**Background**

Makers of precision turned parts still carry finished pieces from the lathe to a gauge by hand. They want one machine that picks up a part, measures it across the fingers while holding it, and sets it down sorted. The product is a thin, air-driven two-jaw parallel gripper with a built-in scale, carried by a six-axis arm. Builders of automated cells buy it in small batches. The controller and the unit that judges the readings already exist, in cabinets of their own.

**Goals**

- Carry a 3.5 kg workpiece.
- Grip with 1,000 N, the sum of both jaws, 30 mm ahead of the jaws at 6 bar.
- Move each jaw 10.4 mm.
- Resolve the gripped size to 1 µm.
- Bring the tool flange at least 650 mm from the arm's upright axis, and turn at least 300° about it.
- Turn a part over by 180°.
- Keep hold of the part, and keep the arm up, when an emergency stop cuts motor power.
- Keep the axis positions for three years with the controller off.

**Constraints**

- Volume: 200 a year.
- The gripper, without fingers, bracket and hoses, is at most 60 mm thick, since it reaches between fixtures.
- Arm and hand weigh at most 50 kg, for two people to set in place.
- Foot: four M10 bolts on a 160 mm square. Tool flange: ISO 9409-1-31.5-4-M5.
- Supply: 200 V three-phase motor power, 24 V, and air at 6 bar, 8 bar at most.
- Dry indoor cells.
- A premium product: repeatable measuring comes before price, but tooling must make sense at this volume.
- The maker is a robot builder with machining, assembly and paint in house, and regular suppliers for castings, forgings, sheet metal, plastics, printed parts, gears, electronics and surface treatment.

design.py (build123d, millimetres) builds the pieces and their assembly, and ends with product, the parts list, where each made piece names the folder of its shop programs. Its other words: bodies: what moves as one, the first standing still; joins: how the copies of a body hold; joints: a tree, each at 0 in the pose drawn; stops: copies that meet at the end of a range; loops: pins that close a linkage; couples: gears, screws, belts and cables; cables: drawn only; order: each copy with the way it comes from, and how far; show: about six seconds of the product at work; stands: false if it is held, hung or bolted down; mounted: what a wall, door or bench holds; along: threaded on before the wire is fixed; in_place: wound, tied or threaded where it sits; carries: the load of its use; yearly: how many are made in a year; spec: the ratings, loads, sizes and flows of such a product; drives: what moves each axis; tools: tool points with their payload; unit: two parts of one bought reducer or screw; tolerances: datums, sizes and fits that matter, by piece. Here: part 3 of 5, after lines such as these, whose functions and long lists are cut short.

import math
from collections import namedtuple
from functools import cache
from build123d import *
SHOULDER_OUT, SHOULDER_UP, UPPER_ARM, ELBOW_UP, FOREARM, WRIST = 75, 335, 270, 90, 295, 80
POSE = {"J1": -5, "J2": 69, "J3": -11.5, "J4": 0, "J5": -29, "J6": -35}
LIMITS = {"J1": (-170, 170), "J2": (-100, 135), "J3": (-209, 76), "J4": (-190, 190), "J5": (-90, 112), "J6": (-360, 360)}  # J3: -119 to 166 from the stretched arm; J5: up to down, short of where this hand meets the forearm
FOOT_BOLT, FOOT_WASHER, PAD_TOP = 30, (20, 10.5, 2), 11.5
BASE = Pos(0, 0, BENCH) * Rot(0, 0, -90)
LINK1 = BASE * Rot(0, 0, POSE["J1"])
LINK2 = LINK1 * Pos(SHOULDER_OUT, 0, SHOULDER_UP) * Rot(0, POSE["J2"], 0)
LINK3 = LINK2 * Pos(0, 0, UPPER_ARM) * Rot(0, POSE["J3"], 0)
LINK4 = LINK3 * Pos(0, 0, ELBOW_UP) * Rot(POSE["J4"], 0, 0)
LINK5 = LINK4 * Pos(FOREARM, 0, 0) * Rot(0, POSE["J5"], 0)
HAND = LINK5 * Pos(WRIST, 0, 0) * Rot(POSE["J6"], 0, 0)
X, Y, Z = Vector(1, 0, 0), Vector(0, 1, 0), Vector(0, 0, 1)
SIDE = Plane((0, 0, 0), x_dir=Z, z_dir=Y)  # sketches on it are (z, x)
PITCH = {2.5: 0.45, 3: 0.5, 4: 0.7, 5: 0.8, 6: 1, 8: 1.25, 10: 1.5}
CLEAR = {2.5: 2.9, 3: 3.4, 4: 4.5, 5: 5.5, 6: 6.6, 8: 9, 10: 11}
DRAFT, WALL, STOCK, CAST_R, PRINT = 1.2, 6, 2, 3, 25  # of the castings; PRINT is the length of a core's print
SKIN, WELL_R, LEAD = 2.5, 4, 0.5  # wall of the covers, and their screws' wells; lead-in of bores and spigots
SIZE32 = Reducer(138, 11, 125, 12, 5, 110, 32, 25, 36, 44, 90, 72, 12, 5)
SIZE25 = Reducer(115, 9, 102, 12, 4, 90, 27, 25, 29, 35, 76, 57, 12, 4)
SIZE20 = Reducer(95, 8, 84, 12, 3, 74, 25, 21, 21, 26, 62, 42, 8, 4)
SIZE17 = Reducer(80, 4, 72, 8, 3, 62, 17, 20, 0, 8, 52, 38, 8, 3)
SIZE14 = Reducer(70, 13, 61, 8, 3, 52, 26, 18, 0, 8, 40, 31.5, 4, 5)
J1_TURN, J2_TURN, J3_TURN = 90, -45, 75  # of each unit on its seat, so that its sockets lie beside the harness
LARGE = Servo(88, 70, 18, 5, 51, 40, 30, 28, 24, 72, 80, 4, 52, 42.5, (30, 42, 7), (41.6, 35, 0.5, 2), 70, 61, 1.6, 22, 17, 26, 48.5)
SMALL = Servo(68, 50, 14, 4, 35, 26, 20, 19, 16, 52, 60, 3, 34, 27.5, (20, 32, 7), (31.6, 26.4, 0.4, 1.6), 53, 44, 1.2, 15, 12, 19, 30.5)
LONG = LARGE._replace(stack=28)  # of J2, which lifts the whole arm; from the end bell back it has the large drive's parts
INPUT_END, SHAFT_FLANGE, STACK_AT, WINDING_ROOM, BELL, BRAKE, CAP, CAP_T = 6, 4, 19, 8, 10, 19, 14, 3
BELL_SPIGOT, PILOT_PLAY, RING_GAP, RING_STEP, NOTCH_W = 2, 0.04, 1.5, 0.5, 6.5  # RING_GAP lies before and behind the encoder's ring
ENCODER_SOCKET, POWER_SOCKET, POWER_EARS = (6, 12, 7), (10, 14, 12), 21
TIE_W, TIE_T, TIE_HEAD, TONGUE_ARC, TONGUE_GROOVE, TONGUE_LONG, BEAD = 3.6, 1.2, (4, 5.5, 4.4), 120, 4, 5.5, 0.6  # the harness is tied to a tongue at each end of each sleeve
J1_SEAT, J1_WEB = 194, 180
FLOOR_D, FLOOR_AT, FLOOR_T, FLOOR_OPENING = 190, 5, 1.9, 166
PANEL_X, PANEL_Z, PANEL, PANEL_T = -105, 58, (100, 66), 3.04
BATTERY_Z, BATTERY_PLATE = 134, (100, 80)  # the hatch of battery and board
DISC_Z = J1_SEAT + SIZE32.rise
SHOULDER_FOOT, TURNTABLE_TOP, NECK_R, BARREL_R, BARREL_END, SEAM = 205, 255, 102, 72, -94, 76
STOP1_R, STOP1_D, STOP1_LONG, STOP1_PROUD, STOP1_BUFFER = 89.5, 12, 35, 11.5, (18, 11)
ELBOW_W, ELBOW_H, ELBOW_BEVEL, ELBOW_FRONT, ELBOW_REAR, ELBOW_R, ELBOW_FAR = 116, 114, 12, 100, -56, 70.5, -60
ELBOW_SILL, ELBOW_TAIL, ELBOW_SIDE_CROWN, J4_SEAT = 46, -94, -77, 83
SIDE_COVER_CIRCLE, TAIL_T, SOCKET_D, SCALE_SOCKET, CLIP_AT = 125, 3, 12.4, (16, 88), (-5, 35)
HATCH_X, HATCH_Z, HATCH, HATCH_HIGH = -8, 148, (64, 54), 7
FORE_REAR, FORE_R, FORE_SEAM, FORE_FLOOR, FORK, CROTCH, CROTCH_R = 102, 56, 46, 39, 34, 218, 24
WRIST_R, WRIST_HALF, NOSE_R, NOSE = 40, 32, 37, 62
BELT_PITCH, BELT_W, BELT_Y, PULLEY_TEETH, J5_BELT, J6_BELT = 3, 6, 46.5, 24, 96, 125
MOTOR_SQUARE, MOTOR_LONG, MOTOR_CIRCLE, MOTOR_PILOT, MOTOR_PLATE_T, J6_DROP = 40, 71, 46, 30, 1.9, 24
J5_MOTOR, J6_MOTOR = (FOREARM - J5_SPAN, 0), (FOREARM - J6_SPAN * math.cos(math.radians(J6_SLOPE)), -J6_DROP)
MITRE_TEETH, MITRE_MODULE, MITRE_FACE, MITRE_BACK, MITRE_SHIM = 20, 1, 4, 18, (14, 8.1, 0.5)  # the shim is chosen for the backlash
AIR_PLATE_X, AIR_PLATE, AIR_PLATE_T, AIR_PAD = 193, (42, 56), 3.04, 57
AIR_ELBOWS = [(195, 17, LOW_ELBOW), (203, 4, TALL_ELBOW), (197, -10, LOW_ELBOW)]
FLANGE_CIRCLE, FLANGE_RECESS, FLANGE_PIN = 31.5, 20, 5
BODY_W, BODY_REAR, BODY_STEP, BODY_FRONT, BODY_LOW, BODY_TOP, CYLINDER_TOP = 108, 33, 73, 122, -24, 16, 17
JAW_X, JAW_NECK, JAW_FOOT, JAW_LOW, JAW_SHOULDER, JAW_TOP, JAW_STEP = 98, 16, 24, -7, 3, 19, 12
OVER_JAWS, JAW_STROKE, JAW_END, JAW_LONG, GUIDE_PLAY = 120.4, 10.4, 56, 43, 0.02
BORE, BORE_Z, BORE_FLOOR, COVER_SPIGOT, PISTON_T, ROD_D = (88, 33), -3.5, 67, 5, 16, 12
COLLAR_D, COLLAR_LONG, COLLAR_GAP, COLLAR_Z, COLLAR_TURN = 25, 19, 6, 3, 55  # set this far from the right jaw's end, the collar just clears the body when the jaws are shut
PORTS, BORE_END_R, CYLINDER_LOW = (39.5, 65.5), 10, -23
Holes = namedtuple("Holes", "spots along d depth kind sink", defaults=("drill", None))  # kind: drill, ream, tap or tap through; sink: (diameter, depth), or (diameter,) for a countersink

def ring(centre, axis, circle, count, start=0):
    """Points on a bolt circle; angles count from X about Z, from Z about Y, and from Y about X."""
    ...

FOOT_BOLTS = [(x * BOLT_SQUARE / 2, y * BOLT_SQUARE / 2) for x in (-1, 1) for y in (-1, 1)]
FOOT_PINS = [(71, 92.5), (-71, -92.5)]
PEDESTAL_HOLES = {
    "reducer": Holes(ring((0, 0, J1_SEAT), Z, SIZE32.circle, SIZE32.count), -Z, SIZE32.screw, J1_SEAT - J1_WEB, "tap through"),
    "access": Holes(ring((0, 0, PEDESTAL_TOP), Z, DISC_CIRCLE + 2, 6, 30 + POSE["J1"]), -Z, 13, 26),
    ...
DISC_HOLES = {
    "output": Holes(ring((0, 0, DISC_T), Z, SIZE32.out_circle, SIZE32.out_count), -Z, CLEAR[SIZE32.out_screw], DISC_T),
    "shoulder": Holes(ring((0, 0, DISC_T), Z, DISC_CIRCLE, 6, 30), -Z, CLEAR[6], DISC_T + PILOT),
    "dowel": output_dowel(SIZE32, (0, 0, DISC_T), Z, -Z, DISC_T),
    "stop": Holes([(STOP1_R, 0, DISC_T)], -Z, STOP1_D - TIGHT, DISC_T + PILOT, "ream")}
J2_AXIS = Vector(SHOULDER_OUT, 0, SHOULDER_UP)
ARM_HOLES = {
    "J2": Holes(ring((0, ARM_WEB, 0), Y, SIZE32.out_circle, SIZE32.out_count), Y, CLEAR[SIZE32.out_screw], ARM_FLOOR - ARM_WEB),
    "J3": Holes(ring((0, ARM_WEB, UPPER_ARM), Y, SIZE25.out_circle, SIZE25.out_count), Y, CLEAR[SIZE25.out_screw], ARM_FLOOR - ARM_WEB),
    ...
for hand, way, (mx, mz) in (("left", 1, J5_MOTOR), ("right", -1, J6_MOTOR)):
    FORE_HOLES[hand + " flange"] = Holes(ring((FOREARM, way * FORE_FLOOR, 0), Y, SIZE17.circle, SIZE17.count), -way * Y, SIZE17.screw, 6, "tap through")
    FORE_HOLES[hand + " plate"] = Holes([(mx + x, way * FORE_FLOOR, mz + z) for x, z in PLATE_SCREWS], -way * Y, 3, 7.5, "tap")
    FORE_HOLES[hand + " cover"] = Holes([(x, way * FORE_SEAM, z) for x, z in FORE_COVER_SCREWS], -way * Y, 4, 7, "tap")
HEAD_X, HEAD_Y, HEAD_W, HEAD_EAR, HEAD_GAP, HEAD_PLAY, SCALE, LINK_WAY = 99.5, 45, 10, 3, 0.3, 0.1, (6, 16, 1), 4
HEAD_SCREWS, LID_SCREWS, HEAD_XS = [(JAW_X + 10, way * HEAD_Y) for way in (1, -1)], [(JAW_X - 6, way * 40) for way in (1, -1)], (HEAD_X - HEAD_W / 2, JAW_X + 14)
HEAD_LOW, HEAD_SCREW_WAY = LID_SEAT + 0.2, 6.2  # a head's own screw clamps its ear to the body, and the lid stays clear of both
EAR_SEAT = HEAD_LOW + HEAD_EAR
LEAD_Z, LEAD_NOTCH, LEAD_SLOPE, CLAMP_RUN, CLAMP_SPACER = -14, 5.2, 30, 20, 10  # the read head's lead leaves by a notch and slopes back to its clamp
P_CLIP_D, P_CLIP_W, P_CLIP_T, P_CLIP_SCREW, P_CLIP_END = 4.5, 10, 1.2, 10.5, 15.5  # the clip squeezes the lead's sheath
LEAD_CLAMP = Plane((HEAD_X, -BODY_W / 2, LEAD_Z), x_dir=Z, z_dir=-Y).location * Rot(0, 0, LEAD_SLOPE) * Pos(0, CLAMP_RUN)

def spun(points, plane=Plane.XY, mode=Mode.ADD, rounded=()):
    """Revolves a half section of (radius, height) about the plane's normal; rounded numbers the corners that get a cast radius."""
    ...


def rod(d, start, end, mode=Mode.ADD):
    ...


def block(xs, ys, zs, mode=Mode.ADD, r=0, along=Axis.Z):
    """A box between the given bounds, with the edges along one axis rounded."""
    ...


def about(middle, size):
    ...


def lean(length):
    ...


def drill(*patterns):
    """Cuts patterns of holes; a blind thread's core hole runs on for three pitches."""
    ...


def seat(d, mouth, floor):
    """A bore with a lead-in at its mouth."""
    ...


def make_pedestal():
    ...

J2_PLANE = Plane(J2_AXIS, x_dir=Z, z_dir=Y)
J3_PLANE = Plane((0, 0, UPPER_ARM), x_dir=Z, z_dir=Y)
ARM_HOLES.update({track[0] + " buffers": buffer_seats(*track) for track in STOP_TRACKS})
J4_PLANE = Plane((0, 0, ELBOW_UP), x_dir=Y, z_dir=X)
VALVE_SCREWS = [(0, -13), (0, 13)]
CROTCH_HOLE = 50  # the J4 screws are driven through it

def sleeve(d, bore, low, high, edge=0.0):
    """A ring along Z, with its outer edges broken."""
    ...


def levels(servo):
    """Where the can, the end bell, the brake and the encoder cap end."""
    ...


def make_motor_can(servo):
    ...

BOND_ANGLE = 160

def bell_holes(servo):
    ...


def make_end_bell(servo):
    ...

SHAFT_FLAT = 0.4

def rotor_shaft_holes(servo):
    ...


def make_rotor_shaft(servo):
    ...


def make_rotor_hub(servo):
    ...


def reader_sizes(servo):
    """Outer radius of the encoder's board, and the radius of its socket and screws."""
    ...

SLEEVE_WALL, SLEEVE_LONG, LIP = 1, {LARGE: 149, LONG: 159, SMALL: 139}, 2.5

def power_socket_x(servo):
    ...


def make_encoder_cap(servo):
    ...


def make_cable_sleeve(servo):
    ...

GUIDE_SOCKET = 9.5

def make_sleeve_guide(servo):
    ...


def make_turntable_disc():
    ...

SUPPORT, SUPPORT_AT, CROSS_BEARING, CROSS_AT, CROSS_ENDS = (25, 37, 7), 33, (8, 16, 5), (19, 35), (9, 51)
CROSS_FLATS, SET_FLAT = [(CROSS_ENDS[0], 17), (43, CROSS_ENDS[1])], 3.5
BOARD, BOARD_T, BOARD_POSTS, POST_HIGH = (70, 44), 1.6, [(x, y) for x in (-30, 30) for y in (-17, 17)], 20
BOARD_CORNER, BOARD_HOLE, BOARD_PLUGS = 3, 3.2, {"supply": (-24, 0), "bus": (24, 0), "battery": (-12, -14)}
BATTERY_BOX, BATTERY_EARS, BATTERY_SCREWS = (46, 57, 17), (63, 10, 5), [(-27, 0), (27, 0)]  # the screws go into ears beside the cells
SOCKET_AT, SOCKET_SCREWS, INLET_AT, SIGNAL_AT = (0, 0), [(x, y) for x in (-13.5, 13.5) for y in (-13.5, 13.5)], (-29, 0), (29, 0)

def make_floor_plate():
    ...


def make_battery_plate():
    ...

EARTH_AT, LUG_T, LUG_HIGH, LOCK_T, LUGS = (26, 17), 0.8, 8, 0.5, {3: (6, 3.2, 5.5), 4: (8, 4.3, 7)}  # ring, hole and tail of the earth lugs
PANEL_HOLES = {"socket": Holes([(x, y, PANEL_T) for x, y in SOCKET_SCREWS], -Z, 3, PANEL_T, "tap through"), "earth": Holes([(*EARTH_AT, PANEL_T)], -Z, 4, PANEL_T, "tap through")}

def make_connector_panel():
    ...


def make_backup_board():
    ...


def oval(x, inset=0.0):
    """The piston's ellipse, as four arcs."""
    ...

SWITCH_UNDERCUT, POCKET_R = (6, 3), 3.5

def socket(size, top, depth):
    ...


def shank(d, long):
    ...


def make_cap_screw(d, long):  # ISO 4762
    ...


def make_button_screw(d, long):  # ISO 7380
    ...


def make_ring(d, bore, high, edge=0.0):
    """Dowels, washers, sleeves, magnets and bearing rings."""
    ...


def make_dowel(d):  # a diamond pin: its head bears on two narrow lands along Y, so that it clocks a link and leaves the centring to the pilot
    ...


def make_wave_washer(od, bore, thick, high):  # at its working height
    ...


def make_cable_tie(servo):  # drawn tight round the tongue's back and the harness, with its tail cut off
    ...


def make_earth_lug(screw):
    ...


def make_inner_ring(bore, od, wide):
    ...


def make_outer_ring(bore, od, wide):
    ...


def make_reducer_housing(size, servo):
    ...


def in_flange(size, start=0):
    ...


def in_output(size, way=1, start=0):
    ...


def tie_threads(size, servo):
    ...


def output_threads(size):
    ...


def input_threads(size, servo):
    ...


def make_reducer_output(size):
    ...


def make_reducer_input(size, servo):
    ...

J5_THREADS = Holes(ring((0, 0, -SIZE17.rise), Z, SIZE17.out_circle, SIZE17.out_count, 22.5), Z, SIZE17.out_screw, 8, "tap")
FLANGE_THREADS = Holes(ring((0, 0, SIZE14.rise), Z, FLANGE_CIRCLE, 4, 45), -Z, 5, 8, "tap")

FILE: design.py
def make_j5_reducer_output():
    with BuildPart() as disc:
        sleeve(SIZE17.out_d - 0.03, SIZE17.shaft + 0.6, -SIZE17.rise, -8.3, LEAD)
        drill(J5_THREADS, in_output(SIZE17, -1, 22.5))
    return disc.part


def make_flatted_shaft(low, high, flat):
    with BuildPart() as shaft:
        sleeve(8, 0, low, high, 0.4)
        block((SET_FLAT, 6), (-6, 6), flat, Mode.SUBTRACT)
    return shaft.part


def make_j6_reducer_input():
    with BuildPart() as shaft:
        add(make_flatted_shaft(CROSS_ENDS[0], NOSE + 1, CROSS_FLATS[0]))
        sleeve(11, 0, MITRE_BACK + MITRE_SHIM[2], NOSE - SIZE14.depth - 0.5)  # the shoulder that the mitre gear stands on
    return shaft.part


def make_j6_reducer_housing():
    with BuildPart() as case:
        sleeve(SIZE14.body - 0.03, SIZE14.shaft + 0.6, -SIZE14.depth, 1, LEAD)
        sleeve(SIZE14.od, SIZE14.out_d + 0.6, 0, SIZE14.flange, 1)
        spun([(SIZE14.out_d / 2, SIZE14.flange - 1), (25, SIZE14.flange - 1), (25.5, SIZE14.flange), (SIZE14.out_d / 2, SIZE14.flange)], mode=Mode.SUBTRACT)  # over the lip seal
        drill(Holes(ring((0, 0, SIZE14.flange), Z, SIZE14.circle, SIZE14.count, 22.5), -Z, CLEAR[3], SIZE14.flange, sink=(6, 3)), in_flange(SIZE14, 22.5))
    return case.part


def make_tool_flange():  # ISO 9409-1-31.5-4-M5
    with BuildPart() as flange:
        sleeve(SIZE14.out_d, 0, 1.3, SIZE14.rise, LEAD)
        seat(FLANGE_RECESS, (0, 0, SIZE14.rise), (0, 0, SIZE14.rise - 5))
        drill(FLANGE_THREADS, Holes([(0, FLANGE_CIRCLE / 2, SIZE14.rise)], -Z, FLANGE_PIN, 6))
    return flange.part


@cache
def make_stator(servo):
    with BuildPart() as stack:
        sleeve(servo.stator - 0.05, servo.gap, 0, servo.stack)
        with Locations((0, 0, servo.stack / 2)), PolarLocations(servo.gap / 2, 18):
            Box(2.4, 1.2, servo.stack, mode=Mode.SUBTRACT)
    return stack.part


@cache
def make_windings(servo):
    with BuildPart() as windings:
        for low in (-servo.winding, servo.stack):
            sleeve(servo.stator - 4.5, servo.gap + 1, low, low + servo.winding, 0.8)
    return windings.part


@cache
def make_rotor(servo):
    with BuildPart() as rotor:
        sleeve(servo.gap - 1.2, servo.rotor, -2, servo.stack + 2)
        with Locations((0, 0, servo.stack / 2)), PolarLocations(servo.gap / 2 - 0.6, 10):
            Box(4, 0.6, servo.stack + 4, mode=Mode.SUBTRACT)  # between the magnets
    return rotor.part


def brake_threads(servo):
    return Holes(ring((0, 0, BRAKE), Z, servo.brake_circle, 3), -Z, 3, 7, "tap")


@cache
def make_brake_body(servo):
    with BuildPart() as body:  # friction flange, armature and coil body
        sleeve(servo.brake, servo.shaft + 6, 0, BRAKE, LEAD)
        rod(servo.brake_circle - 7, (0, 0, 2), (0, 0, 6), Mode.SUBTRACT)
        spun([(servo.brake / 2 - 0.8, 8), (servo.brake / 2, 8), (servo.brake / 2, 8.6), (servo.brake / 2 - 0.8, 8.6)], mode=Mode.SUBTRACT)
        drill(Holes(ring((0, 0, BRAKE), Z, servo.brake_circle, 3, 60), -Z, CLEAR[3], BRAKE, sink=(6, 9)), brake_threads(servo))
    return body.part


@cache
def make_brake_disc(servo):
    with BuildPart() as disc:
        sleeve(servo.shaft + 5, servo.tail + 0.04, 0.5, 12)
        sleeve(servo.brake_circle - 9, servo.shaft + 4, 2.1, 5.9)
        block((servo.tail / 2 - SHAFT_FLAT + 0.03, servo.tail / 2 + 1), (-4, 4), (0.5, 12))
    return disc.part


def make_encoder_ring(servo):
    return make_ring(2 * reader_sizes(servo)[0] - 6, servo.tail - 2 * RING_STEP + 0.04, 5)


def reader_threads(servo):
    return Holes(ring((0, 0, 3), Z, 2 * reader_sizes(servo)[1], 2, 90), -Z, 3, 3, "tap through")


@cache
def make_encoder_reader(servo):
    r, mid = reader_sizes(servo)
    with BuildPart() as reader:  # with the keyed socket that the encoder bus loops through
        sleeve(2 * r, servo.sleeve + 1, 0, 3)
        block(about(mid, ENCODER_SOCKET[0]), about(0, ENCODER_SOCKET[1]), (3, 3 + ENCODER_SOCKET[2]), r=1.5)
        drill(reader_threads(servo))
    return reader.part


@cache
def make_power_socket():
    deep, wide, high = POWER_SOCKET
    with BuildPart() as housing:
        block(about(0, deep), about(0, wide), (0, high), r=1)
        block(about(0, 6.5), about(0, POWER_EARS + 6.5), (0, 2), r=3)
        block((deep / 2, deep / 2 + 1.2), about(0, 3), (high - 4, high - 1))  # key and catch of the plug's latch
        drill(Holes([(0, y, 2) for y in about(0, POWER_EARS)], -Z, CLEAR[3], 2))
    return housing.part


MOTOR_PARTS, MOTOR_SOCKETS = (-36, -56, -MOTOR_LONG), {"power": (-9, 14), "encoder": (10, 12)}  # place and width of each socket
MOTOR_THREADS = Holes(ring((0, 0, 0), Z, MOTOR_CIRCLE, 4, 45), -Z, 3, 6, "tap")


@cache
def make_wrist_motor_stator():
    with BuildPart() as case:
        block(about(0, MOTOR_SQUARE), about(0, MOTOR_SQUARE), (MOTOR_PARTS[0], 0), r=3)
        sleeve(MOTOR_PILOT, 14, 0, 2.5, 0.3)
        rod(8.4, (0, 0, 0), (0, 0, MOTOR_PARTS[0]), Mode.SUBTRACT)
        rod(19, (0, 0, -8), (0, 0, MOTOR_PARTS[0]), Mode.SUBTRACT)
        drill(MOTOR_THREADS)
    return case.part


@cache
def make_wrist_motor_brake():
    with BuildPart() as brake:
        block(about(0, MOTOR_SQUARE - 1), about(0, MOTOR_SQUARE - 1), (MOTOR_PARTS[1], MOTOR_PARTS[0]), r=6)
        rod(8.4, (0, 0, MOTOR_PARTS[0]), (0, 0, MOTOR_PARTS[1]), Mode.SUBTRACT)
    return brake.part


@cache
def make_wrist_motor_encoder():
    with BuildPart() as encoder:
        block((-19, 9), (-19, 19), (MOTOR_PARTS[2], MOTOR_PARTS[1]), r=5)
        for at, wide in MOTOR_SOCKETS.values():  # keyed, and 6 mm apart
            block((5, 15), about(at, wide), (MOTOR_PARTS[2] + 3, MOTOR_PARTS[1] - 3))
        rod(8.4, (0, 0, MOTOR_PARTS[1]), (0, 0, MOTOR_PARTS[2] + 4), Mode.SUBTRACT)
    return encoder.part


@cache
def make_wrist_motor_rotor():
    with BuildPart() as rotor:
        add(make_flatted_shaft(MOTOR_PARTS[2] + 5, 12, (4, 12)))
        sleeve(18, 0, MOTOR_PARTS[0] + 1, -9)
    return rotor.part


PULLEY_R = PULLEY_TEETH * BELT_PITCH / (2 * math.pi)


@cache
def make_pulley(flanged):  # HTD 3M, about the middle of its belt; the motor's pulley guides the belt, which slides on over the other
    with BuildPart() as pulley:
        with BuildSketch(Plane.XY.offset(-3.4)):
            Circle(PULLEY_R - 0.38)
            with PolarLocations(PULLEY_R - 0.7, PULLEY_TEETH):
                Circle(1, mode=Mode.SUBTRACT)
            Circle(4.01, mode=Mode.SUBTRACT)
        extrude(amount=6.8)
        for low in (-4.2, 3.4):
            sleeve(26 if flanged else 19.4, 8.02, low, low + 0.8)
        sleeve(10.4, 8.02, -6.5, -4.2)
        rod(3, (0, 0, 0), (14, 0, 0), Mode.SUBTRACT)
    return pulley.part


def make_belt(span):  # its teeth are drawn along the free runs
    with BuildPart() as belt:
        with BuildSketch(Plane.XY.offset(-BELT_W / 2)):
            with Locations((span / 2, 0)):
                SlotCenterToCenter(span, 2 * (PULLEY_R + 0.8))
                SlotCenterToCenter(span, 2 * (PULLEY_R - 0.38), mode=Mode.SUBTRACT)
                with GridLocations(BELT_PITCH, 2 * (PULLEY_R - 0.6), int(span / BELT_PITCH) - 4, 2):
                    Rectangle(1.6, 1.6)
        extrude(amount=BELT_W)
    return belt.part


@cache
def make_mitre_gear():  # the apex of its cones is the origin
    pitch = MITRE_TEETH * MITRE_MODULE / 2
    cone, c = pitch * math.sqrt(2), math.sqrt(0.5)
    base, inner = cone * math.cos(math.radians(20)), 1 - MITRE_FACE / cone

    def involute(r):
        a = math.acos(min(base / r, 1))
        return math.tan(a) - a

    flank = []
    for rise in (-1.25, -0.5, 0.2, 1):
        half = ((math.pi / 4 * MITRE_MODULE - 0.06) / cone + involute(cone) - involute(cone + rise)) * (cone + rise)
        flank.append(((pitch + rise * c) / (pitch - rise * c), half / (pitch + rise * c)))
    teeth = [(slope, 2 * math.pi * k / MITRE_TEETH + way * half) for k in range(MITRE_TEETH) for way in (-1, 1) for slope, half in flank[::-way]]
    with BuildPart() as gear:
        add(Solid.make_loft([Wire.make_polygon([(z * s * math.cos(t), z * s * math.sin(t), z) for s, t in teeth]) for z in (5, 13)], ruled=True))
        spun([(0, 7.8), (2 * pitch * inner - 7.8, 7.8), (2 * pitch * inner - 5.5, 5.5), (2 * pitch - 5.5, 5.5), (8, 12), (8, 13), (0, 13)], mode=Mode.INTERSECT)
        sleeve(15.8, 0, 11.5, MITRE_BACK, 0.4)
        rod(8.02, (0, 0, 0), (0, 0, MITRE_BACK), Mode.SUBTRACT)
        rod(3, (0, 0, 15), (9, 0, 15), Mode.SUBTRACT)
    return gear.part


def make_oval_ring(inset, cord):
    path = oval(0, inset).wire()
    with BuildPart() as seal:
        with BuildSketch(Plane(path @ 0, z_dir=path % 0)):
            Circle(cord / 2)
        sweep(path=path)
    return seal.part


def make_o_ring(bore, cord):
    with BuildPart() as seal:
        Torus((bore + cord) / 2, cord / 2)
    return seal.part


@cache
def make_scale():
    with BuildPart() as strip:
        block(about(0, SCALE[0]), about(0, SCALE[1] - 1), (0, SCALE[2]), r=2.4)
    return strip.part


@cache
def make_read_head():
    with BuildPart() as head:
        block(HEAD_XS, about(0, HEAD_W), (HEAD_LOW, EAR_SEAT), r=POCKET_R)
        block(about(HEAD_X, HEAD_W), about(0, HEAD_W), (HEAD_LOW, JAW_LOW - HEAD_GAP), r=POCKET_R)
        drill(Holes([(HEAD_SCREWS[0][0], 0, HEAD_LOW)], Z, CLEAR[3], HEAD_EAR))
    return head.part


@cache
def make_speed_controller():
    with BuildPart() as valve:
        spun([(1, -4), (2.5, -4), (2.5, 0), (4, 0), (4, 3), (4.7, 3), (4.7, 12), (3.5, 12), (3.5, 15), (2, 15), (2, 17), (4, 17), (4, 22.5), (3.4, 23), (0, 23), (0, 8), (1, 8)])
        spun([(0, 3), (4, 3), (5.5, 7), (5.5, 17), (0, 17)], Plane((0, 0, 7.5), z_dir=X))
        rod(6.1, (7, 0, 7.5), (17, 0, 7.5), Mode.SUBTRACT)
        rod(2, (0, 0, 7), (7, 0, 7), Mode.SUBTRACT)
        rod(2, (0, 0, -4), (0, 0, 8), Mode.SUBTRACT)
    return valve.part


@cache
def make_air_elbow(high):  # its stem reaches through the plate, where the inner tube is pushed in
    with BuildPart() as elbow:
        spun([(0, -8), (4, -8), (4, 0), (6.5, 0), (6.5, 4), (4.8, 4), (4.8, high), (0, high)])
        spun([(0, -6), (4.5, -6), (6, -4), (6, 15), (4.5, 15), (4.5, 16.5), (5.7, 16.5), (5.7, 18), (0, 18)], Plane((0, 0, high), z_dir=X))
        rod(4.1, (0, 0, -8), (0, 0, high - 1), Mode.SUBTRACT)
        rod(3, (0, 0, high - 1.5), (6, 0, high - 1.5), Mode.SUBTRACT)
        rod(6.1, (5, 0, high), (18, 0, high), Mode.SUBTRACT)
    return elbow.part


VALVE, VALVE_PORTS = (20, 36, 14), (-6, 0, 6)
VALVE_THREADS = Holes([(x, y, 0) for x, y in VALVE_SCREWS], -Z, 3, 6, "tap")


def make_solenoid_valve():
    with BuildPart() as valve:
        block(about(0, VALVE[0]), about(0, VALVE[1]), (-VALVE[2], 0), r=2)
        drill(VALVE_THREADS, Holes([(0, y, -VALVE[2]) for y in VALVE_PORTS], Z, 4.1, 8))
    return valve.part


def make_motor_socket():
    with BuildPart() as plug:
        block(about(0, 35), about(0, 35), (0, 3), r=4)
        spun([(0, -12), (14, -12), (14, 18), (12, 18), (12, 6), (0, 6)])
        block((-1.5, 1.5), (10.5, 12.5), (6, 18))  # key
        drill(Holes([(x, y, 3) for x, y in SOCKET_SCREWS], -Z, CLEAR[3], 3))
    return plug.part


@cache
def make_bulkhead(bore):
    with BuildPart() as fitting:
        with BuildSketch():
            RegularPolygon(7, 6, major_radius=False)
        extrude(amount=4)
        sleeve(12, 0, -11, 13, LEAD)
        rod(bore, (0, 0, 4), (0, 0, 13), Mode.SUBTRACT)
        if bore < 7:  # the air passes
            rod(4.1, (0, 0, -11), (0, 0, 4), Mode.SUBTRACT)
    return fitting.part


@cache
def make_panel_nut():
    with BuildPart() as nut:
        with BuildSketch():
            RegularPolygon(7.5, 6, major_radius=False)
            Circle(6, mode=Mode.SUBTRACT)
        extrude(amount=3)
    return nut.part


BATTERY_THREADS = Holes([(x, y, 0) for x, y in BATTERY_SCREWS], Z, 3, 5, "tap through")


def make_battery_box():
    with BuildPart() as box:
        block(about(0, BATTERY_BOX[0]), about(0, BATTERY_BOX[1]), (0, BATTERY_BOX[2]), r=2)
        block(about(0, BATTERY_EARS[0]), about(0, BATTERY_EARS[1]), (0, BATTERY_EARS[2]), r=4)
        drill(BATTERY_THREADS)
    return box.part


@cache
def make_standoff():
    with BuildPart() as post:
        with BuildSketch():
            RegularPolygon(2.75, 6, major_radius=False)
            Circle(1.5, mode=Mode.SUBTRACT)
        extrude(amount=POST_HIGH)
    return post.part


def make_screw_plug():
    with BuildPart() as plug:
        spun([*shank(8, 8), (4, 0), (10.5, 0), (10.5, 4.5), (9, 6), (0, 6)])
        socket(5, 6, 3.5)
    return plug.part


def make_hole_plug():
    with BuildPart() as plug:
        r, bead = CROTCH_HOLE / 2 + 0.3, -WALL - 0.4  # the bead springs out behind the wall
        spun([(0, 0), (r, 0), (r, bead), (r + 0.7, bead), (r - 0.8, bead - 2.5), (r - 3, bead - 2.5), (r - 3, -2.5), (0, -2.5)])
    return plug.part


def make_lead_clip():
    with BuildPart() as clip:
        block((-9, 9), (-5, 5), (0, 1.5), r=1.5)
        block((-7, 7), (-4, 4), (1.5, 10), r=2, along=Axis.X)
        rod(5.2, (-9, 0, 6), (9, 0, 6), Mode.SUBTRACT)
    return clip.part


P_CLIP_AXIS, P_CLIP_LEGS = P_CLIP_D / 2 + P_CLIP_T, 2 * P_CLIP_T


def make_lead_clamp():  # a P-clip, drawn shut
    with BuildPart() as clamp:
        block((0, P_CLIP_END), about(0, P_CLIP_W), (0, P_CLIP_LEGS))
        fillet(clamp.edges().filter_by(Axis.Z).group_by(Axis.X)[-1], 4)
        for d, mode in ((2 * P_CLIP_AXIS, Mode.ADD), (P_CLIP_D, Mode.SUBTRACT)):
            rod(d, (0, -P_CLIP_W / 2, P_CLIP_AXIS), (0, P_CLIP_W / 2, P_CLIP_AXIS), mode)
        drill(Holes([(P_CLIP_SCREW, 0, P_CLIP_LEGS)], -Z, 4.4, P_CLIP_LEGS))
    return clamp.part


# Places of the drives: the reducer's seat on the link that holds it, and the same on the link that its output turns
J1_UNIT, J1_OUT = BASE * Pos(0, 0, J1_SEAT) * Rot(0, 0, J1_TURN), LINK1 * Pos(0, 0, J1_SEAT)
J2_UNIT, J2_OUT = LINK1 * J2_PLANE.offset(SEAM).location * Rot(0, 0, J2_TURN), LINK2 * SIDE.offset(SEAM).location
J3_UNIT, J3_OUT = LINK3 * SIDE.offset(SEAM).location * Rot(0, 0, J3_TURN), LINK2 * J3_PLANE.offset(SEAM).location
J4_UNIT, J4_OUT = LINK3 * J4_PLANE.offset(J4_SEAT).location, LINK4 * Plane.YZ.offset(J4_SEAT).location

UNITS = [(J1_UNIT, SIZE32, LARGE), (J2_UNIT, SIZE32, LONG), (J3_UNIT, SIZE25, LARGE), (J4_UNIT, SIZE20, SMALL)]
DRIVES = [(unit * Pos(0, 0, -size.depth) * Rot(180, 0, 0), servo) for unit, size, servo in UNITS]
J1_DRIVE, J2_DRIVE, J3_DRIVE, J4_DRIVE = [frame for frame, _ in DRIVES]
LARGE_DRIVES = (J1_DRIVE, J3_DRIVE)
CAN_ENDS, BELL_ENDS, BRAKE_ENDS, CAP_ENDS = [[drive * Pos(0, 0, levels(servo)[k]) for drive, servo in DRIVES] for k in range(4)]
POWER_SOCKETS = [end * Pos(power_socket_x(servo), 0) for end, (_, servo) in zip(CAP_ENDS, DRIVES)]
J5_UNIT, J5_OUT = LINK4 * Pos(FOREARM, 0, 0) * SIDE.offset(FORE_FLOOR).location, LINK5 * SIDE.offset(FORE_FLOOR).location
J6_UNIT, J6_OUT = LINK5 * Plane.YZ.offset(NOSE).location, HAND * Plane.YZ.offset(-SIZE14.rise).location
FAR_SIDE = Plane((0, 0, 0), x_dir=Z, z_dir=-Y)
CROSS, CARRIER, PINION = LINK5 * FAR_SIDE.location, LINK4 * Pos(FOREARM, 0, 0) * FAR_SIDE.location, LINK5 * Plane.YZ.location
J5_MOUNT = LINK4 * Pos(J5_MOTOR[0], 0, J5_MOTOR[1]) * SIDE.offset(FORE_FLOOR).location
J6_MOUNT = LINK4 * Pos(J6_MOTOR[0], 0, J6_MOTOR[1]) * FAR_SIDE.offset(FORE_FLOOR).location
MOUNTS, CROSS_IN, PULLEY_RISE = (J5_MOUNT, J6_MOUNT), CROSS * Rot(0, 0, 180 / MITRE_TEETH), BELT_Y - FORE_FLOOR
PULLEYS = [J5_MOUNT * Pos(0, 0, PULLEY_RISE), J5_UNIT * Pos(0, 0, PULLEY_RISE), J6_MOUNT * Pos(0, 0, PULLEY_RISE), CROSS_IN * Pos(0, 0, BELT_Y)]
GEARS, SET_SCREW = (PINION, CROSS_IN), Plane.YZ.offset(SET_FLAT).location
PANEL_AT = BASE * Plane((PANEL_X, 0, PANEL_Z), x_dir=-Y, z_dir=-X).location
PANEL_FACE, BATTERY_AT = PANEL_AT * Pos(0, 0, PANEL_T), BASE * Plane((PANEL_X, 0, BATTERY_Z), x_dir=-Y, z_dir=X).location
EARTH = PANEL_AT * Pos(*EARTH_AT) * Rot(180, 0, 0)
BONDS = [*[end * Pos(bell_holes(servo)["earth"].spots[0]) * Rot(0, 0, BOND_ANGLE - 90) for end, (_, servo) in zip(CAN_ENDS, DRIVES)],
         LINK2 * Plane(ARM_HOLES["earth"].spots[0], x_dir=X, z_dir=Y).location]  # where earth wires are screwed on
GUIDES = [out * Pos(0, 0, size.rise) * Rot(0, 0, turn) for out, (_, size, _), turn in zip((J1_OUT, J2_OUT, J3_OUT, J4_OUT), UNITS, (0, 0, 0, 180))]
TIES = [at for end, guide in zip(CAP_ENDS, GUIDES) for at in (end * Pos(0, 0, LIP), guide * Pos(0, 0, GUIDE_SOCKET + LIP))]  # two to a joint, one on each of its links
SHOULDER_END, ELBOW_END = LINK1 * Plane(J2_AXIS + Y * BARREL_END, x_dir=Z, z_dir=-Y).location, LINK3 * FAR_SIDE.offset(-ELBOW_FAR).location
HATCH_AT = LINK3 * Pos(HATCH_X, 0, HATCH_Z)
VALVE_AT, AIR_TOP = HATCH_AT * Pos(0, 0, HATCH_HIGH - 3), AIR_PAD + AIR_PLATE_T
SCALE_AT = LINK3 * Plane((ELBOW_TAIL, *SCALE_SOCKET), x_dir=Y, z_dir=-X).location
ROD_AXIS = HAND * Plane((0, 0, BORE_Z), x_dir=Y, z_dir=X).location
COLLAR = HAND * Plane((JAW_X, -JAW_END - COLLAR_GAP, COLLAR_Z), x_dir=X, z_dir=-Y).location * Rot(0, 0, COLLAR_TURN)
PORT_AT = [HAND * Plane((x, -BODY_W / 2, BORE_Z), x_dir=way, z_dir=-Y).location for x, way in zip(PORTS, (-X, -X - Z))]
CLIP, JAWS = LINK3 * Pos(*CLIP_AT, ELBOW_UP + ELBOW_H / 2 + lean(ELBOW_W / 2 - ELBOW_BEVEL) / 2 - lean(CLIP_AT[1])) * Rot(-DRAFT, 0, 0), (("left jaw", 1), ("right jaw", -1))
CLAMP = HAND * LEAD_CLAMP * Pos(0, 0, CLAMP_SPACER)
CLAMP_SCREW = CLAMP * Pos(P_CLIP_SCREW, 0)
ELBOW_AT = [LINK4 * Pos(x, y, AIR_TOP) for x, y, _ in AIR_ELBOWS]


def heads(frame, holes, grip=0):
    """Where screws bear that reach a pattern of holes through grip."""
    return [frame * Plane(Vector(spot) - holes.along * grip, z_dir=-holes.along).location for spot in holes.spots]


def floors(frame, holes):
    """Where buffers stand in blind holes."""
    return heads(frame, holes, -holes.depth)


def dowels(frame, holes):
    """Where diamond pins stand in the holes of a unit, with X pointing away from its axis."""
    return [frame * Plane(spot + holes.along * holes.depth, x_dir=(spot.X, spot.Y, 0), z_dir=-holes.along).location for spot in holes.spots]


def under(frame, spots, z):
    return [frame * Pos(x, y, z) * Rot(180, 0, 0) for x, y in spots]


def circle_of(frame, circle, count, z, start=0):
    return [frame * Pos(spot) for spot in ring((0, 0, z), Z, circle, count, start)]


def point(frame, *at):
    return [round(v, 3) for v in (frame * Pos(*at)).position]


def way(frame, *along):
    return [round(v, 6) for v in ((frame * Pos(*along)).position - frame.position).normalized()]


def threads(*patterns, male=False):
    return [{"male": male, "d": h.d, "pitch": PITCH.get(h.d, 1), "from": list(Vector(s)), "to": list(Vector(s) + h.along * h.depth)} for h in patterns for s in h.spots]


def thread(d, start, along, long, male=False):
    return threads(Holes([start], along, d, long), male=male)


def every(name, count, first=1):
    return [f"{name}-{k}" for k in range(first, first + count)]


def put(copies, frame, along, travel=40):
    return {"put": [copies] if isinstance(copies, str) else copies, "from": way(frame, *along), "travel": travel}


def group(name, first, *steps):
    return {"group": name, "steps": [{"put": [first] if isinstance(first, str) else first}, *steps]}


def hinge(name, on, moves, frame, axis=(0, 0, 1)):
    limits = {"range": [limit - POSE[name] for limit in LIMITS[name]]} if name in LIMITS else {}
    return {"name": name, "type": "hinge", "on": on, "moves": moves, "at": point(frame, 0, 0, 0), "axis": way(frame, *axis), **limits}


# The harness: its stations are (body, place, heading). Its leads are threaded bare, their contacts are then clipped into the plugs, and they bend on about three diameters or more
FRAMES = {"pedestal": BASE, "shoulder": LINK1, "upper arm": LINK2, "elbow": LINK3, "forearm": LINK4, "hand": HAND}
POWER_D, WRIST_POWER_D, BUS_D, LINE_D, EARTH_D = 5.5, 4.2, 4.5, 4, 2.2
DRIVE_ON, LINK_TURNED, BUS_APART, WIRE_PITCH = ("pedestal", "shoulder", "elbow", "elbow"), ("shoulder", "upper arm", "upper arm", "forearm"), 2.5, 1.7


def station(body, at, along, frame=None):
    frame = frame or FRAMES[body]
    return [body, point(frame, *at), way(frame, *along)]


def via(body, *places):
    return [station(body, at, along) for at, along in places]


def tie_to_tie(k, sense=1):
    """Through the sleeve of axis k, from the drive's cap to the guide or the other way: only this length twists."""
    return [station(body, (0, 0, TONGUE_LONG), Z * sense * side, tie) for body, tie, side in zip((DRIVE_ON[k - 1], LINK_TURNED[k - 1]), TIES[2 * k - 2:], (-1, 1))][::sense]


def bundle(stations, servo, leads, turn=0):
    """The routes of leads that lie side by side round the stations, without twist."""
    radius, girth, routes, across, last = (servo.bundle - max(leads.values())) / 2, sum(leads.values()), {name: [] for name in leads}, Z, Vector(stations[0][2])
    across = (across - last * across.dot(last)).normalized()
    for body, at, along in stations:
        along, run = Vector(along), 0
        across, last = across - (last + along) * across.dot(along) / (1 + last.dot(along)), along
        for name, d in leads.items():
            angle, run = math.radians(turn + 360 * (run + d / 2) / girth), run + d
            routes[name].append([body, [round(v, 3) for v in Vector(at) + (across * math.cos(angle) + along.cross(across) * math.sin(angle)) * radius], list(along)])
    return routes


def behind_panel(x, y, deep=12):
    return [station("pedestal", (x, y, -deep), -Z, PANEL_FACE)]


def power_plug(k):
    if k > 4:
        return [station("forearm", (15, MOTOR_SOCKETS["power"][0], sum(MOTOR_PARTS[1:]) / 2), -X, MOUNTS[k - 5])]
    return [station(DRIVE_ON[k - 1], (0, 0, POWER_SOCKET[2]), -Z, POWER_SOCKETS[k - 1])]


def bus_plug(k, sense=-1):
    """Where the bus goes into an encoder's socket, or comes out of it again."""
    if k > 4:
        return [station("forearm", (15, MOTOR_SOCKETS["encoder"][0] - sense * BUS_APART * (k < 6), sum(MOTOR_PARTS[1:]) / 2), X * sense, MOUNTS[k - 5])]
    return [station(DRIVE_ON[k - 1], (reader_sizes(DRIVES[k - 1][1])[1], sense * BUS_APART, ENCODER_SOCKET[2] - CAP_T), Z * sense, CAP_ENDS[k - 1])]


def board_plug(name, sense=-1):
    return [station("pedestal", (*BOARD_PLUGS[name], POST_HIGH + BOARD_T + 4), Z * sense, BATTERY_AT)]


def into_lug(body, lug, screw):
    return [station(body, (-LUGS[screw][2], 0, LOCK_T + LUG_HIGH), -Z, lug)]


def valve_port(k, sense):
    return [station("elbow", (0, VALVE_PORTS[k], -VALVE[2]), Z * sense, VALVE_AT)]


def lead(d, *parts, finish="black rubber"):
    return {"d": d, "finish": finish, "through": sum(parts, [])}


def drive_leads(k):
    """From the power socket of a drive to its windings, its brake's coil and its earth lug, all inside the diameter of its can."""
    body, (drive, servo) = DRIVE_ON[k - 1], DRIVES[k - 1]
    can, _, brake, cap = levels(servo)
    r, face = (servo.can + servo.brake) / 4 + 0.4, POWER_SOCKET[0] / 2 - power_socket_x(servo)

    def wire(place, *rest):
        return [station(body, (-x, place * WIRE_PITCH, z), along, drive) for x, z, along in ((face, cap + 4, -X), (r, cap + 4 - r + face, -Z), *rest)]

    def into(place, d, z):
        x = math.sqrt((d / 2) ** 2 - (place * WIRE_PITCH) ** 2)
        return wire(place, (r, z + r - x, -Z), (x, z, X))

    return [*[lead(servo.wire, into(place, servo.stator - 4.5, can - 6)) for place in (-1, 0, 1)], *[lead(1.2, into(place, servo.brake, brake - 7)) for place in (-2, -3)],
            lead(servo.wire, wire(2.5), into_lug(body, BONDS[k - 1], 3), finish="green rubber")]


TRUNK = [*behind_panel(0, 0), *via("pedestal", ((-31, 0, 44), (0.9, 0, -0.3))), *tie_to_tie(1),
         *via("shoulder", ((11, -19, 266), (0.4, -0.7, 0.5)), ((42, -69, 294), (0.5, -0.7, 0.5)), ((65, -84, 322), (0.6, 0.3, 0.8))), *tie_to_tie(2),
         *via("upper arm", ((0, 142, 24), Z), ((0, 135, 58), Z), ((0, 135, UPPER_ARM - 58), Z), ((0, 142, UPPER_ARM - 24), Z)), *tie_to_tie(3, -1),
         *via("elbow", ((-8, -66, 19), (-0.4, 0.1, 0.9)), ((-19, -40, 47), (-0.4, 0.6, 0.4)), ((-47, -19, 67), (-1, 0.1, 0)))]
AT_J1, IN_SHOULDER, AT_J2, IN_ARM, IN_ELBOW = 2, 6, 7, 9, 15  # the stations of the trunk at which leads join it or leave it
ARM_LINES = bundle(TRUNK, LARGE, {"signal": LINE_D, "J3": POWER_D, "bus": BUS_D, "J2": POWER_D, "air": LINE_D, "J5": WRIST_POWER_D, "earth": EARTH_D, "J4": WRIST_POWER_D})  # round the lead of J6
WRIST_LINES = bundle(tie_to_tie(4), SMALL, {"second tube": LINE_D, "J5": WRIST_POWER_D, "J6": WRIST_POWER_D, "bus": BUS_D, "first tube": LINE_D}, 8)
TUBES = ("#1474d2 plastic", "#cfe3ee plastic")
TUBE_COIL, TUBE_D = (Vector(243, -80, 65), Vector(336, -80, 49), 17, 7), 6
LEAD_COIL, SCALE_LEAD_D = (Vector(226, -78, 8), Vector(303, -78, -2), 15, 15.5), 4.8


def coil(start, end, r, turns, lag=0):
    """A tube or lead that is wound like a spring, beside the forearm."""
    run = end - start
    frame, pitch = LINK4 * Plane(start, x_dir=run.cross(Z), z_dir=run).location, run.length / turns
    quarters = [(k / 4, math.cos(k * math.pi / 2), math.sin(k * math.pi / 2)) for k in range(round(4 * turns) + 1)]
    return [station("forearm", (r * c, r * s, lag + pitch * t), (-r * s, r * c, pitch / 2 / math.pi), frame) for t, c, s in quarters]


# The copies in the drive of axis k, and the order in which they go together
def of_reducer(k, *parts):
    return [f"J{k} reducer {part}-1" for part in parts]


def of_drive(k, *parts):
    by_stack = ("motor can", "stator", "windings", "rotor", "rotor hub", "rotor shaft", "cable sleeve")
    return [f"Small {part}-1" if k == 4 else f"Large {part}-{k}" if part not in by_stack else f"Long {part}-1" if k == 2 else f"Large {part}-{1 + k // 3}" for part in parts]


def screws_of(k, name, count):
    return every(name, count, (k - 1) * count + 1)


def ties_of(k):
    return screws_of(1 + (k == 3), ("Large", "Long", "Large", "Small")[k - 1] + " tie screw", 4)


def cable_ties_of(k):
    """At the cap of the drive, and at the guide on the link that it turns."""
    return screws_of(k, "Large cable tie", 2) if k < 4 else every("Small cable tie", 2)


def tied(k):
    return [{"put": [tie], "in_place": "tied"} for tie in cable_ties_of(k)]


def bond_of(k):
    return [f"Bonding {part}-{k}" for part in ("washer", "lug", "screw")]


def guide_step(k):
    return put(of_drive(k, "sleeve guide"), GUIDES[k - 1], -Z)


def standing(k):
    parts = of_drive(k, "motor can", "stator", "windings", "end bell", "bearing outer ring", "wave washer", "brake", "encoder cap", "encoder", "cable sleeve")
    screws = ties_of(k) + screws_of(k, "Brake screw", 3) + screws_of(k, "Encoder cap screw", 3) + screws_of(k, "Encoder screw", 2) + screws_of(k, "Power socket screw", 2)
    return [*of_reducer(k, "housing"), f"J{k} flange pin-1", f"Power socket-{k}", cable_ties_of(k)[0], *parts, *bond_of(k), *screws]


def driven(k):
    return [*of_reducer(k, "output"), f"J{k} output pin-1", *of_drive(k, "sleeve guide"), cable_ties_of(k)[1]]


def spinning(k):
    return of_reducer(k, "input") + of_drive(k, "rotor shaft", "rotor hub", "rotor", "bearing inner ring", "brake disc", "encoder ring") + screws_of(k, "Rotor screw, thread lock", 6)


def drive_joins(k):
    pairs = [("stator", "motor can", "glue"), ("rotor", "rotor hub", "glue"), ("rotor hub", "rotor shaft", "glue"), ("encoder ring", "rotor shaft", "glue"), ("cable sleeve", "encoder cap", "glue"),
             ("bearing inner ring", "rotor shaft", "press")]
    return [*[[*of_drive(k, a, b), how] for a, b, how in pairs], *[[tie, tongue, "tie"] for tie, tongue in zip(cable_ties_of(k), of_drive(k, "encoder cap", "sleeve guide"))]]


def dowel_joins(k):
    return [[f"J{k} flange pin-1", *of_reducer(k, "housing"), "press"], *[[f"J{k} output pin-1", *of_reducer(k, "output"), "press"]] * (k < 6)]


def drive_steps(k):
    def on(copies, travel=110):
        return put(copies, DRIVES[k - 1][0], Z, travel)

    return [group(f"J{k} stator", of_drive(k, "motor can"), on(of_drive(k, "stator", "windings"))), group(f"J{k} magnets", of_drive(k, "rotor"), on(of_drive(k, "rotor hub"))),
            group(f"J{k} cap", of_drive(k, "encoder"), on(of_drive(k, "encoder cap")), on(screws_of(k, "Encoder screw", 2)), put(of_drive(k, "cable sleeve"), DRIVES[k - 1][0], -Z),
                  on(f"Power socket-{k}"), on(screws_of(k, "Power socket screw", 2))),
            group(f"J{k} drive", of_reducer(k, "housing", "output", "input"), on(f"J{k} flange pin-1"), put(f"J{k} output pin-1", DRIVES[k - 1][0], -Z), on(of_drive(k, "rotor shaft")), on(screws_of(k, "Rotor screw, thread lock", 6)),
                  on(f"@J{k} magnets"), on(f"@J{k} stator"), on(of_drive(k, "bearing inner ring", "bearing outer ring")), on(of_drive(k, "wave washer")), on(of_drive(k, "end bell")), on(ties_of(k)), *map(on, bond_of(k)),
                  on(of_drive(k, "brake", "brake disc")), on(screws_of(k, "Brake screw", 3)), on(of_drive(k, "encoder ring")), on(f"@J{k} cap", 180), on(screws_of(k, "Encoder cap screw", 3)))]


def drive_fitted(k):
    unit = UNITS[k - 1][0]
    return [put(f"@J{k} drive", unit, Z, 160), put(every(f"J{k} flange screw", 12), unit, Z)]


def wrist_motor_steps(k):
    mount, motor = MOUNTS[k - 1], [f"Wrist motor {part}-{k}" for part in ("stator", "brake", "encoder", "rotor")]
    return [group(f"J{4 + k} motor", motor, put(f"Motor plate-{k}", mount, Z), put(screws_of(k, "Motor screw, thread lock", 4), mount, Z), put(f"Pulley-{k}", mount, Z), put(f"Pulley screw, thread lock-{2 * k - 1}", mount, X, 15)),
            put(f"@J{4 + k} motor", mount, Z, 100), put(screws_of(k, "Motor plate screw, thread lock", 4), mount, Z)]


def made(name, material, finish, folder=None):
    return {name: {"folder": folder or name.lower().replace(" ", "_"), "material": material, "finish": finish}}


def standard(name, *pieces, finish="blackened steel"):
    return {piece: {"bought": name, "finish": finish} for piece in pieces}


def bought(name, material, finish, grams, *tapped):
    return {"bought": name, "material": material, "finish": finish, "grams": grams, **({"threads": sum(tapped, [])} if tapped else {})}


def reducer_pieces(k, name, grams):
    _, size, servo = UNITS[k - 1]
    return {f"J{k} reducer housing": bought(name, "alloy steel", "grey steel", grams[0], threads(tie_threads(size, servo))),
            f"J{k} reducer output": bought(name, "bearing steel", "bright steel", grams[1], threads(output_threads(size))),
            f"J{k} reducer input": bought(name, "alloy steel", "bright steel", grams[2], threads(input_threads(size, servo)))}


def motor_pieces(size, motor, grams):
    return {**made(f"{size} motor can", ALUMINIUM, "aluminium"), **made(f"{size} rotor shaft", "steel C45", "steel"), **made(f"{size} rotor hub", ALUMINIUM, "aluminium"), **made(f"{size} cable sleeve", ALUMINIUM, "aluminium"),
            f"{size} stator": bought(motor, "laminated silicon steel", "steel", grams[0]), f"{size} windings": bought(motor, "copper, potted", "copper", grams[1]),
            f"{size} rotor": bought(motor, "steel ring with neodymium magnets", "nickel", grams[2])}


def drive_pieces(size, servo, brake, washer, grams):
    encoder = f"hollow absolute encoder, 17 bit, multi-turn, 5 V, serial bus, with a 3.6 V battery input of 30 uA, bore {servo.tail - 2 * RING_STEP:g}"
    return {**made(f"{size} end bell", ALUMINIUM, "aluminium"), **made(f"{size} encoder cap", ALUMINIUM, "aluminium"), **made(f"{size} sleeve guide", "acetal (POM)", "white plastic"),
            f"{size} brake": bought(brake, "mild steel S235", "zinc steel", grams[0], threads(brake_threads(servo))), f"{size} brake disc": bought(brake, "steel hub with linings", "blackened steel", grams[1]),
            f"{size} encoder": bought(encoder, "FR4", "green plastic", grams[2], threads(reader_threads(servo))), f"{size} encoder ring": bought(encoder, "magnetised rim on steel", "blackened steel", grams[3]),
            f"{size} wave washer": {**bought(washer, "spring steel", "bright steel", grams[4]), "flexible": True}, f"{size} cable tie": {**bought("cable tie 3.6 x 140, nylon, 180 N", "PA6", "black plastic", 0.4), "flexible": True}}


ALUMINIUM, CASTING, JAW_STEEL, WHITE, IVORY = "aluminium 6061-T6", "aluminium A356", "case-hardening steel 16MnCr5", "#f1efe8 paint", "#f1efe8 plastic"
J5_REDUCER, J6_REDUCER = "strain wave reducer, flat unit 17, 100 to 1, 16 N m, with input shaft", "strain wave reducer, unit 14, 80 to 1, 7.8 N m, with input shaft and ISO 9409-1 output"
WRIST_MOTOR = "AC servo motor 40 mm, 200 V, 80 W, 0.25 N m, 7000 rpm at most, with 24 V brake and absolute encoder (serial bus, 3.6 V battery input), with a socket each for power and encoder"
BUFFER, HARD_PIN = "polyurethane rubber, 90 Shore A", "hardened steel, 60 HRC"
AIR_ELBOW, FLOW_CONTROL = "push-in bulkhead elbow M8, for 6 and 4 mm tube", "speed controller M5, elbow, for 6 mm tube"

if __name__ == "__main__":
    assembly = Compound(children=[
        BASE * make_pedestal(),  # Pedestal-1
        *[BASE * Pos(x, y, PAD_TOP) * make_ring(*FOOT_WASHER) for x, y in FOOT_BOLTS],  # Foot washer
        *[BASE * Pos(x, y, PAD_TOP + FOOT_WASHER[2]) * make_cap_screw(10, FOOT_BOLT) for x, y in FOOT_BOLTS],  # Foot bolt
        *[BASE * Pos(x, y, -5.5) * make_ring(6, 0, 30, 0.6) for x, y in FOOT_PINS],  # Foot pin
        BASE * Pos(0, 0, FLOOR_AT - FLOOR_T) * make_floor_plate(),  # Floor plate-1
        *[at * make_button_screw(4, 8) for at in heads(BASE, PEDESTAL_HOLES["floor"], FLOOR_T)],  # Floor screw
        BATTERY_AT * Pos(0, 0, -FLOOR_T) * make_battery_plate(),  # Battery plate-1
        *[at * make_button_screw(4, 8) for at in heads(BASE, PEDESTAL_HOLES["battery"], FLOOR_T)],  # Battery plate screw
        *[BATTERY_AT * Pos(x, y) * make_standoff() for x, y in BOARD_POSTS],  # Standoff
        *[at * make_button_screw(3, 6) for at in under(BATTERY_AT, BOARD_POSTS, -FLOOR_T)],  # Standoff screw
        BATTERY_AT * Pos(0, 0, POST_HIGH) * make_backup_board(),  # Backup board-1
        *[BATTERY_AT * Pos(x, y, POST_HIGH + BOARD_T) * make_button_screw(3, 6) for x, y in BOARD_POSTS],  # Board screw
        BATTERY_AT * make_battery_box(),  # Battery box-1
        *[at * make_button_screw(3, 6) for at in under(BATTERY_AT, BATTERY_SCREWS, -FLOOR_T)],  # Battery screw
        PANEL_AT * make_connector_panel(),  # Connector panel-1
        *[at * make_button_screw(4, 10) for at in heads(BASE, PEDESTAL_HOLES["panel"], PANEL_T)],  # Panel screw
        PANEL_FACE * make_motor_socket(),  # Motor socket-1
        *[at * make_cap_screw(3, 6) for at in heads(PANEL_AT, PANEL_HOLES["socket"], 3)],  # Socket screw
        EARTH * make_ring(*LUGS[4][:2], LOCK_T),  # Earth lock washer-1
        EARTH * Pos(0, 0, LOCK_T) * make_earth_lug(4),  # Earth lug-1
        EARTH * Pos(0, 0, LOCK_T + LUG_T) * make_cap_screw(4, 5),  # Earth screw-1
        *[at * make_ring(*LUGS[3][:2], LOCK_T) for at in BONDS],  # Bonding washer
        *[at * Pos(0, 0, LOCK_T) * make_earth_lug(3) for at in BONDS],  # Bonding lug
        *[at * Pos(0, 0, LOCK_T + LUG_T) * make_cap_screw(3, 6) for at in BONDS],  # Bonding screw
        PANEL_FACE * Pos(*INLET_AT) * make_bulkhead(6.1),  # Air inlet-1
        *[at * make_bulkhead(8) for at in (PANEL_FACE * Pos(*SIGNAL_AT), SCALE_AT)],  # Signal socket
        *[at * Pos(0, 0, -3) * make_panel_nut() for at in (PANEL_AT * Pos(*INLET_AT), PANEL_AT * Pos(*SIGNAL_AT), SCALE_AT * Pos(0, 0, -TAIL_T))],  # Panel nut
        *[at * make_ring(STOP1_D, 0, STOP1_LONG, 1) for at in heads(BASE, PEDESTAL_HOLES["stop"], STOP1_PROUD - STOP1_LONG)],  # Pedestal stop
        J1_UNIT * make_reducer_housing(SIZE32, LARGE),  # J1 reducer housing-1
        J1_OUT * make_reducer_output(SIZE32),  # J1 reducer output-1
        J1_UNIT * make_reducer_input(SIZE32, LARGE),  # J1 reducer input-1
        J2_UNIT * make_reducer_housing(SIZE32, LONG),  # J2 reducer housing-1
        J2_OUT * make_reducer_output(SIZE32),  # J2 reducer output-1
        J2_UNIT * make_reducer_input(SIZE32, LONG),  # J2 reducer input-1
        J3_UNIT * make_reducer_housing(SIZE25, LARGE),  # J3 reducer housing-1
        J3_OUT * make_reducer_output(SIZE25),  # J3 reducer output-1
        J3_UNIT * make_reducer_input(SIZE25, LARGE),  # J3 reducer input-1
        J4_UNIT * make_reducer_housing(SIZE20, SMALL),  # J4 reducer housing-1
        J4_OUT * make_reducer_output(SIZE20),  # J4 reducer output-1
        J4_UNIT * make_reducer_input(SIZE20, SMALL),  # J4 reducer input-1
        *[at * make_dowel(5) for at in dowels(J1_UNIT, in_flange(SIZE32))],  # J1 flange pin
        *[at * make_dowel(5) for at in dowels(J1_OUT, in_output(SIZE32))],  # J1 output pin
        *[at * make_dowel(5) for at in dowels(J2_UNIT, in_flange(SIZE32))],  # J2 flange pin
        *[at * make_dowel(5) for at in dowels(J2_OUT, in_output(SIZE32))],  # J2 output pin
        *[at * make_dowel(4) for at in dowels(J3_UNIT, in_flange(SIZE25))],  # J3 flange pin
        *[at * make_dowel(4) for at in dowels(J3_OUT, in_output(SIZE25))],  # J3 output pin
        *[at * make_dowel(3) for at in dowels(J4_UNIT, in_flange(SIZE20))],  # J4 flange pin
        *[at * make_dowel(4) for at in dowels(J4_OUT, in_output(SIZE20))],  # J4 output pin
        *[drive * make_rotor_shaft(LARGE) for drive in LARGE_DRIVES],  # Large rotor shaft
        *[drive * Pos(0, 0, STACK_AT) * make_rotor_hub(LARGE) for drive in LARGE_DRIVES],  # Large rotor hub
        *[drive * Pos(0, 0, STACK_AT) * make_rotor(LARGE) for drive in LARGE_DRIVES],  # Large rotor
        *[drive * Pos(0, 0, STACK_AT) * make_stator(LARGE) for drive in LARGE_DRIVES],  # Large stator
        *[drive * Pos(0, 0, STACK_AT) * make_windings(LARGE) for drive in LARGE_DRIVES],  # Large windings
        *[drive * make_motor_can(LARGE) for drive in LARGE_DRIVES],  # Large motor can
        *[at * make_cap_screw(4, 65) for end in (CAN_ENDS[0], CAN_ENDS[2]) for at in heads(end, bell_holes(LARGE)["ties"])],  # Large tie screw
        *[end * make_cable_sleeve(LARGE) for end in (CAP_ENDS[0], CAP_ENDS[2])],  # Large cable sleeve
        J2_DRIVE * make_rotor_shaft(LONG),  # Long rotor shaft-1
        J2_DRIVE * Pos(0, 0, STACK_AT) * make_rotor_hub(LONG),  # Long rotor hub-1
        J2_DRIVE * Pos(0, 0, STACK_AT) * make_rotor(LONG),  # Long rotor-1
        J2_DRIVE * Pos(0, 0, STACK_AT) * make_stator(LONG),  # Long stator-1
        J2_DRIVE * Pos(0, 0, STACK_AT) * make_windings(LONG),  # Long windings-1
        J2_DRIVE * make_motor_can(LONG),  # Long motor can-1
        *[at * make_cap_screw(4, 75) for at in heads(CAN_ENDS[1], bell_holes(LONG)["ties"])],  # Long tie screw
        CAP_ENDS[1] * make_cable_sleeve(LONG),  # Long cable sleeve-1
        *[end * make_end_bell(LARGE) for end in CAN_ENDS[:3]],  # Large end bell
        *[end * Pos(0, 0, -BELL_SPIGOT) * make_inner_ring(*LARGE.bearing) for end in CAN_ENDS[:3]],  # Large bearing inner ring
        *[end * Pos(0, 0, -BELL_SPIGOT) * make_outer_ring(*LARGE.bearing) for end in CAN_ENDS[:3]],  # Large bearing outer ring
        *[end * Pos(0, 0, LARGE.bearing[2] - BELL_SPIGOT) * make_wave_washer(*LARGE.wave) for end in CAN_ENDS[:3]],  # Large wave washer
        *[end * make_brake_body(LARGE) for end in BELL_ENDS[:3]],  # Large brake
        *[end * make_brake_disc(LARGE) for end in BELL_ENDS[:3]],  # Large brake disc
        *[end * Pos(0, 0, RING_GAP) * make_encoder_ring(LARGE) for end in BRAKE_ENDS[:3]],  # Large encoder ring
        *[end * Pos(0, 0, -CAP_T - 3) * make_encoder_reader(LARGE) for end in CAP_ENDS[:3]],  # Large encoder
        *[end * make_encoder_cap(LARGE) for end in BRAKE_ENDS[:3]],  # Large encoder cap
        *[at * make_sleeve_guide(LARGE) for at in GUIDES[:3]],  # Large sleeve guide
        *[at * make_cable_tie(LARGE) for at in TIES[:6]],  # Large cable tie
        J4_DRIVE * make_rotor_shaft(SMALL),  # Small rotor shaft-1
        J4_DRIVE * Pos(0, 0, STACK_AT) * make_rotor_hub(SMALL),  # Small rotor hub-1
        J4_DRIVE * Pos(0, 0, STACK_AT) * make_rotor(SMALL),  # Small rotor-1
        J4_DRIVE * Pos(0, 0, STACK_AT) * make_stator(SMALL),  # Small stator-1
        J4_DRIVE * Pos(0, 0, STACK_AT) * make_windings(SMALL),  # Small windings-1
        J4_DRIVE * make_motor_can(SMALL),  # Small motor can-1
        CAN_ENDS[3] * make_end_bell(SMALL),  # Small end bell-1
        CAN_ENDS[3] * Pos(0, 0, -BELL_SPIGOT) * make_inner_ring(*SMALL.bearing),  # Small bearing inner ring-1
        CAN_ENDS[3] * Pos(0, 0, -BELL_SPIGOT) * make_outer_ring(*SMALL.bearing),  # Small bearing outer ring-1
        CAN_ENDS[3] * Pos(0, 0, SMALL.bearing[2] - BELL_SPIGOT) * make_wave_washer(*SMALL.wave),  # Small wave washer-1
        *[at * make_cap_screw(3, 60) for at in heads(CAN_ENDS[3], bell_holes(SMALL)["ties"])],  # Small tie screw
        BELL_ENDS[3] * make_brake_body(SMALL),  # Small brake-1
        BELL_ENDS[3] * make_brake_disc(SMALL),  # Small brake disc-1
        BRAKE_ENDS[3] * Pos(0, 0, RING_GAP) * make_encoder_ring(SMALL),  # Small encoder ring-1
        CAP_ENDS[3] * Pos(0, 0, -CAP_T - 3) * make_encoder_reader(SMALL),  # Small encoder-1
        BRAKE_ENDS[3] * make_encoder_cap(SMALL),  # Small encoder cap-1
        CAP_ENDS[3] * make_cable_sleeve(SMALL),  # Small cable sleeve-1
        GUIDES[3] * make_sleeve_guide(SMALL),  # Small sleeve guide-1
        *[at * make_cable_tie(SMALL) for at in TIES[6:]],  # Small cable tie
        *[at * make_power_socket() for at in POWER_SOCKETS],  # Power socket
        *[at * Pos(0, y, 2) * make_button_screw(3, 6) for at in POWER_SOCKETS for y in about(0, POWER_EARS)],  # Power socket screw
        *[at * make_cap_screw(3, 8) for drive, servo in DRIVES for at in heads(drive, rotor_shaft_holes(servo)["input"])],  # Rotor screw, thread lock
        *[at * make_cap_screw(3, 16) for drive, servo in DRIVES for at in circle_of(drive, servo.brake_circle, 3, levels(servo)[1] + 10, 60)],  # Brake screw
        *[at * make_cap_screw(3, 20) for drive, servo in DRIVES for at in circle_of(drive, servo.brake_circle, 3, levels(servo)[3])],  # Encoder cap screw
        *[at * make_button_screw(3, 6) for drive, servo in DRIVES for at in circle_of(drive, 2 * reader_sizes(servo)[1], 2, levels(servo)[3], 90)],  # Encoder screw
        *[at * make_cap_screw(5, 20) for at in heads(BASE, PEDESTAL_HOLES["reducer"], SIZE32.flange)],  # J1 flange screw
        LINK1 * Pos(0, 0, DISC_Z) * make_turntable_disc(),  # Turntable disc-1
        *[at * make_cap_screw(5, 16) for at in heads(LINK1 * Pos(0, 0, DISC_Z), DISC_HOLES["output"])],  # J1 output screw
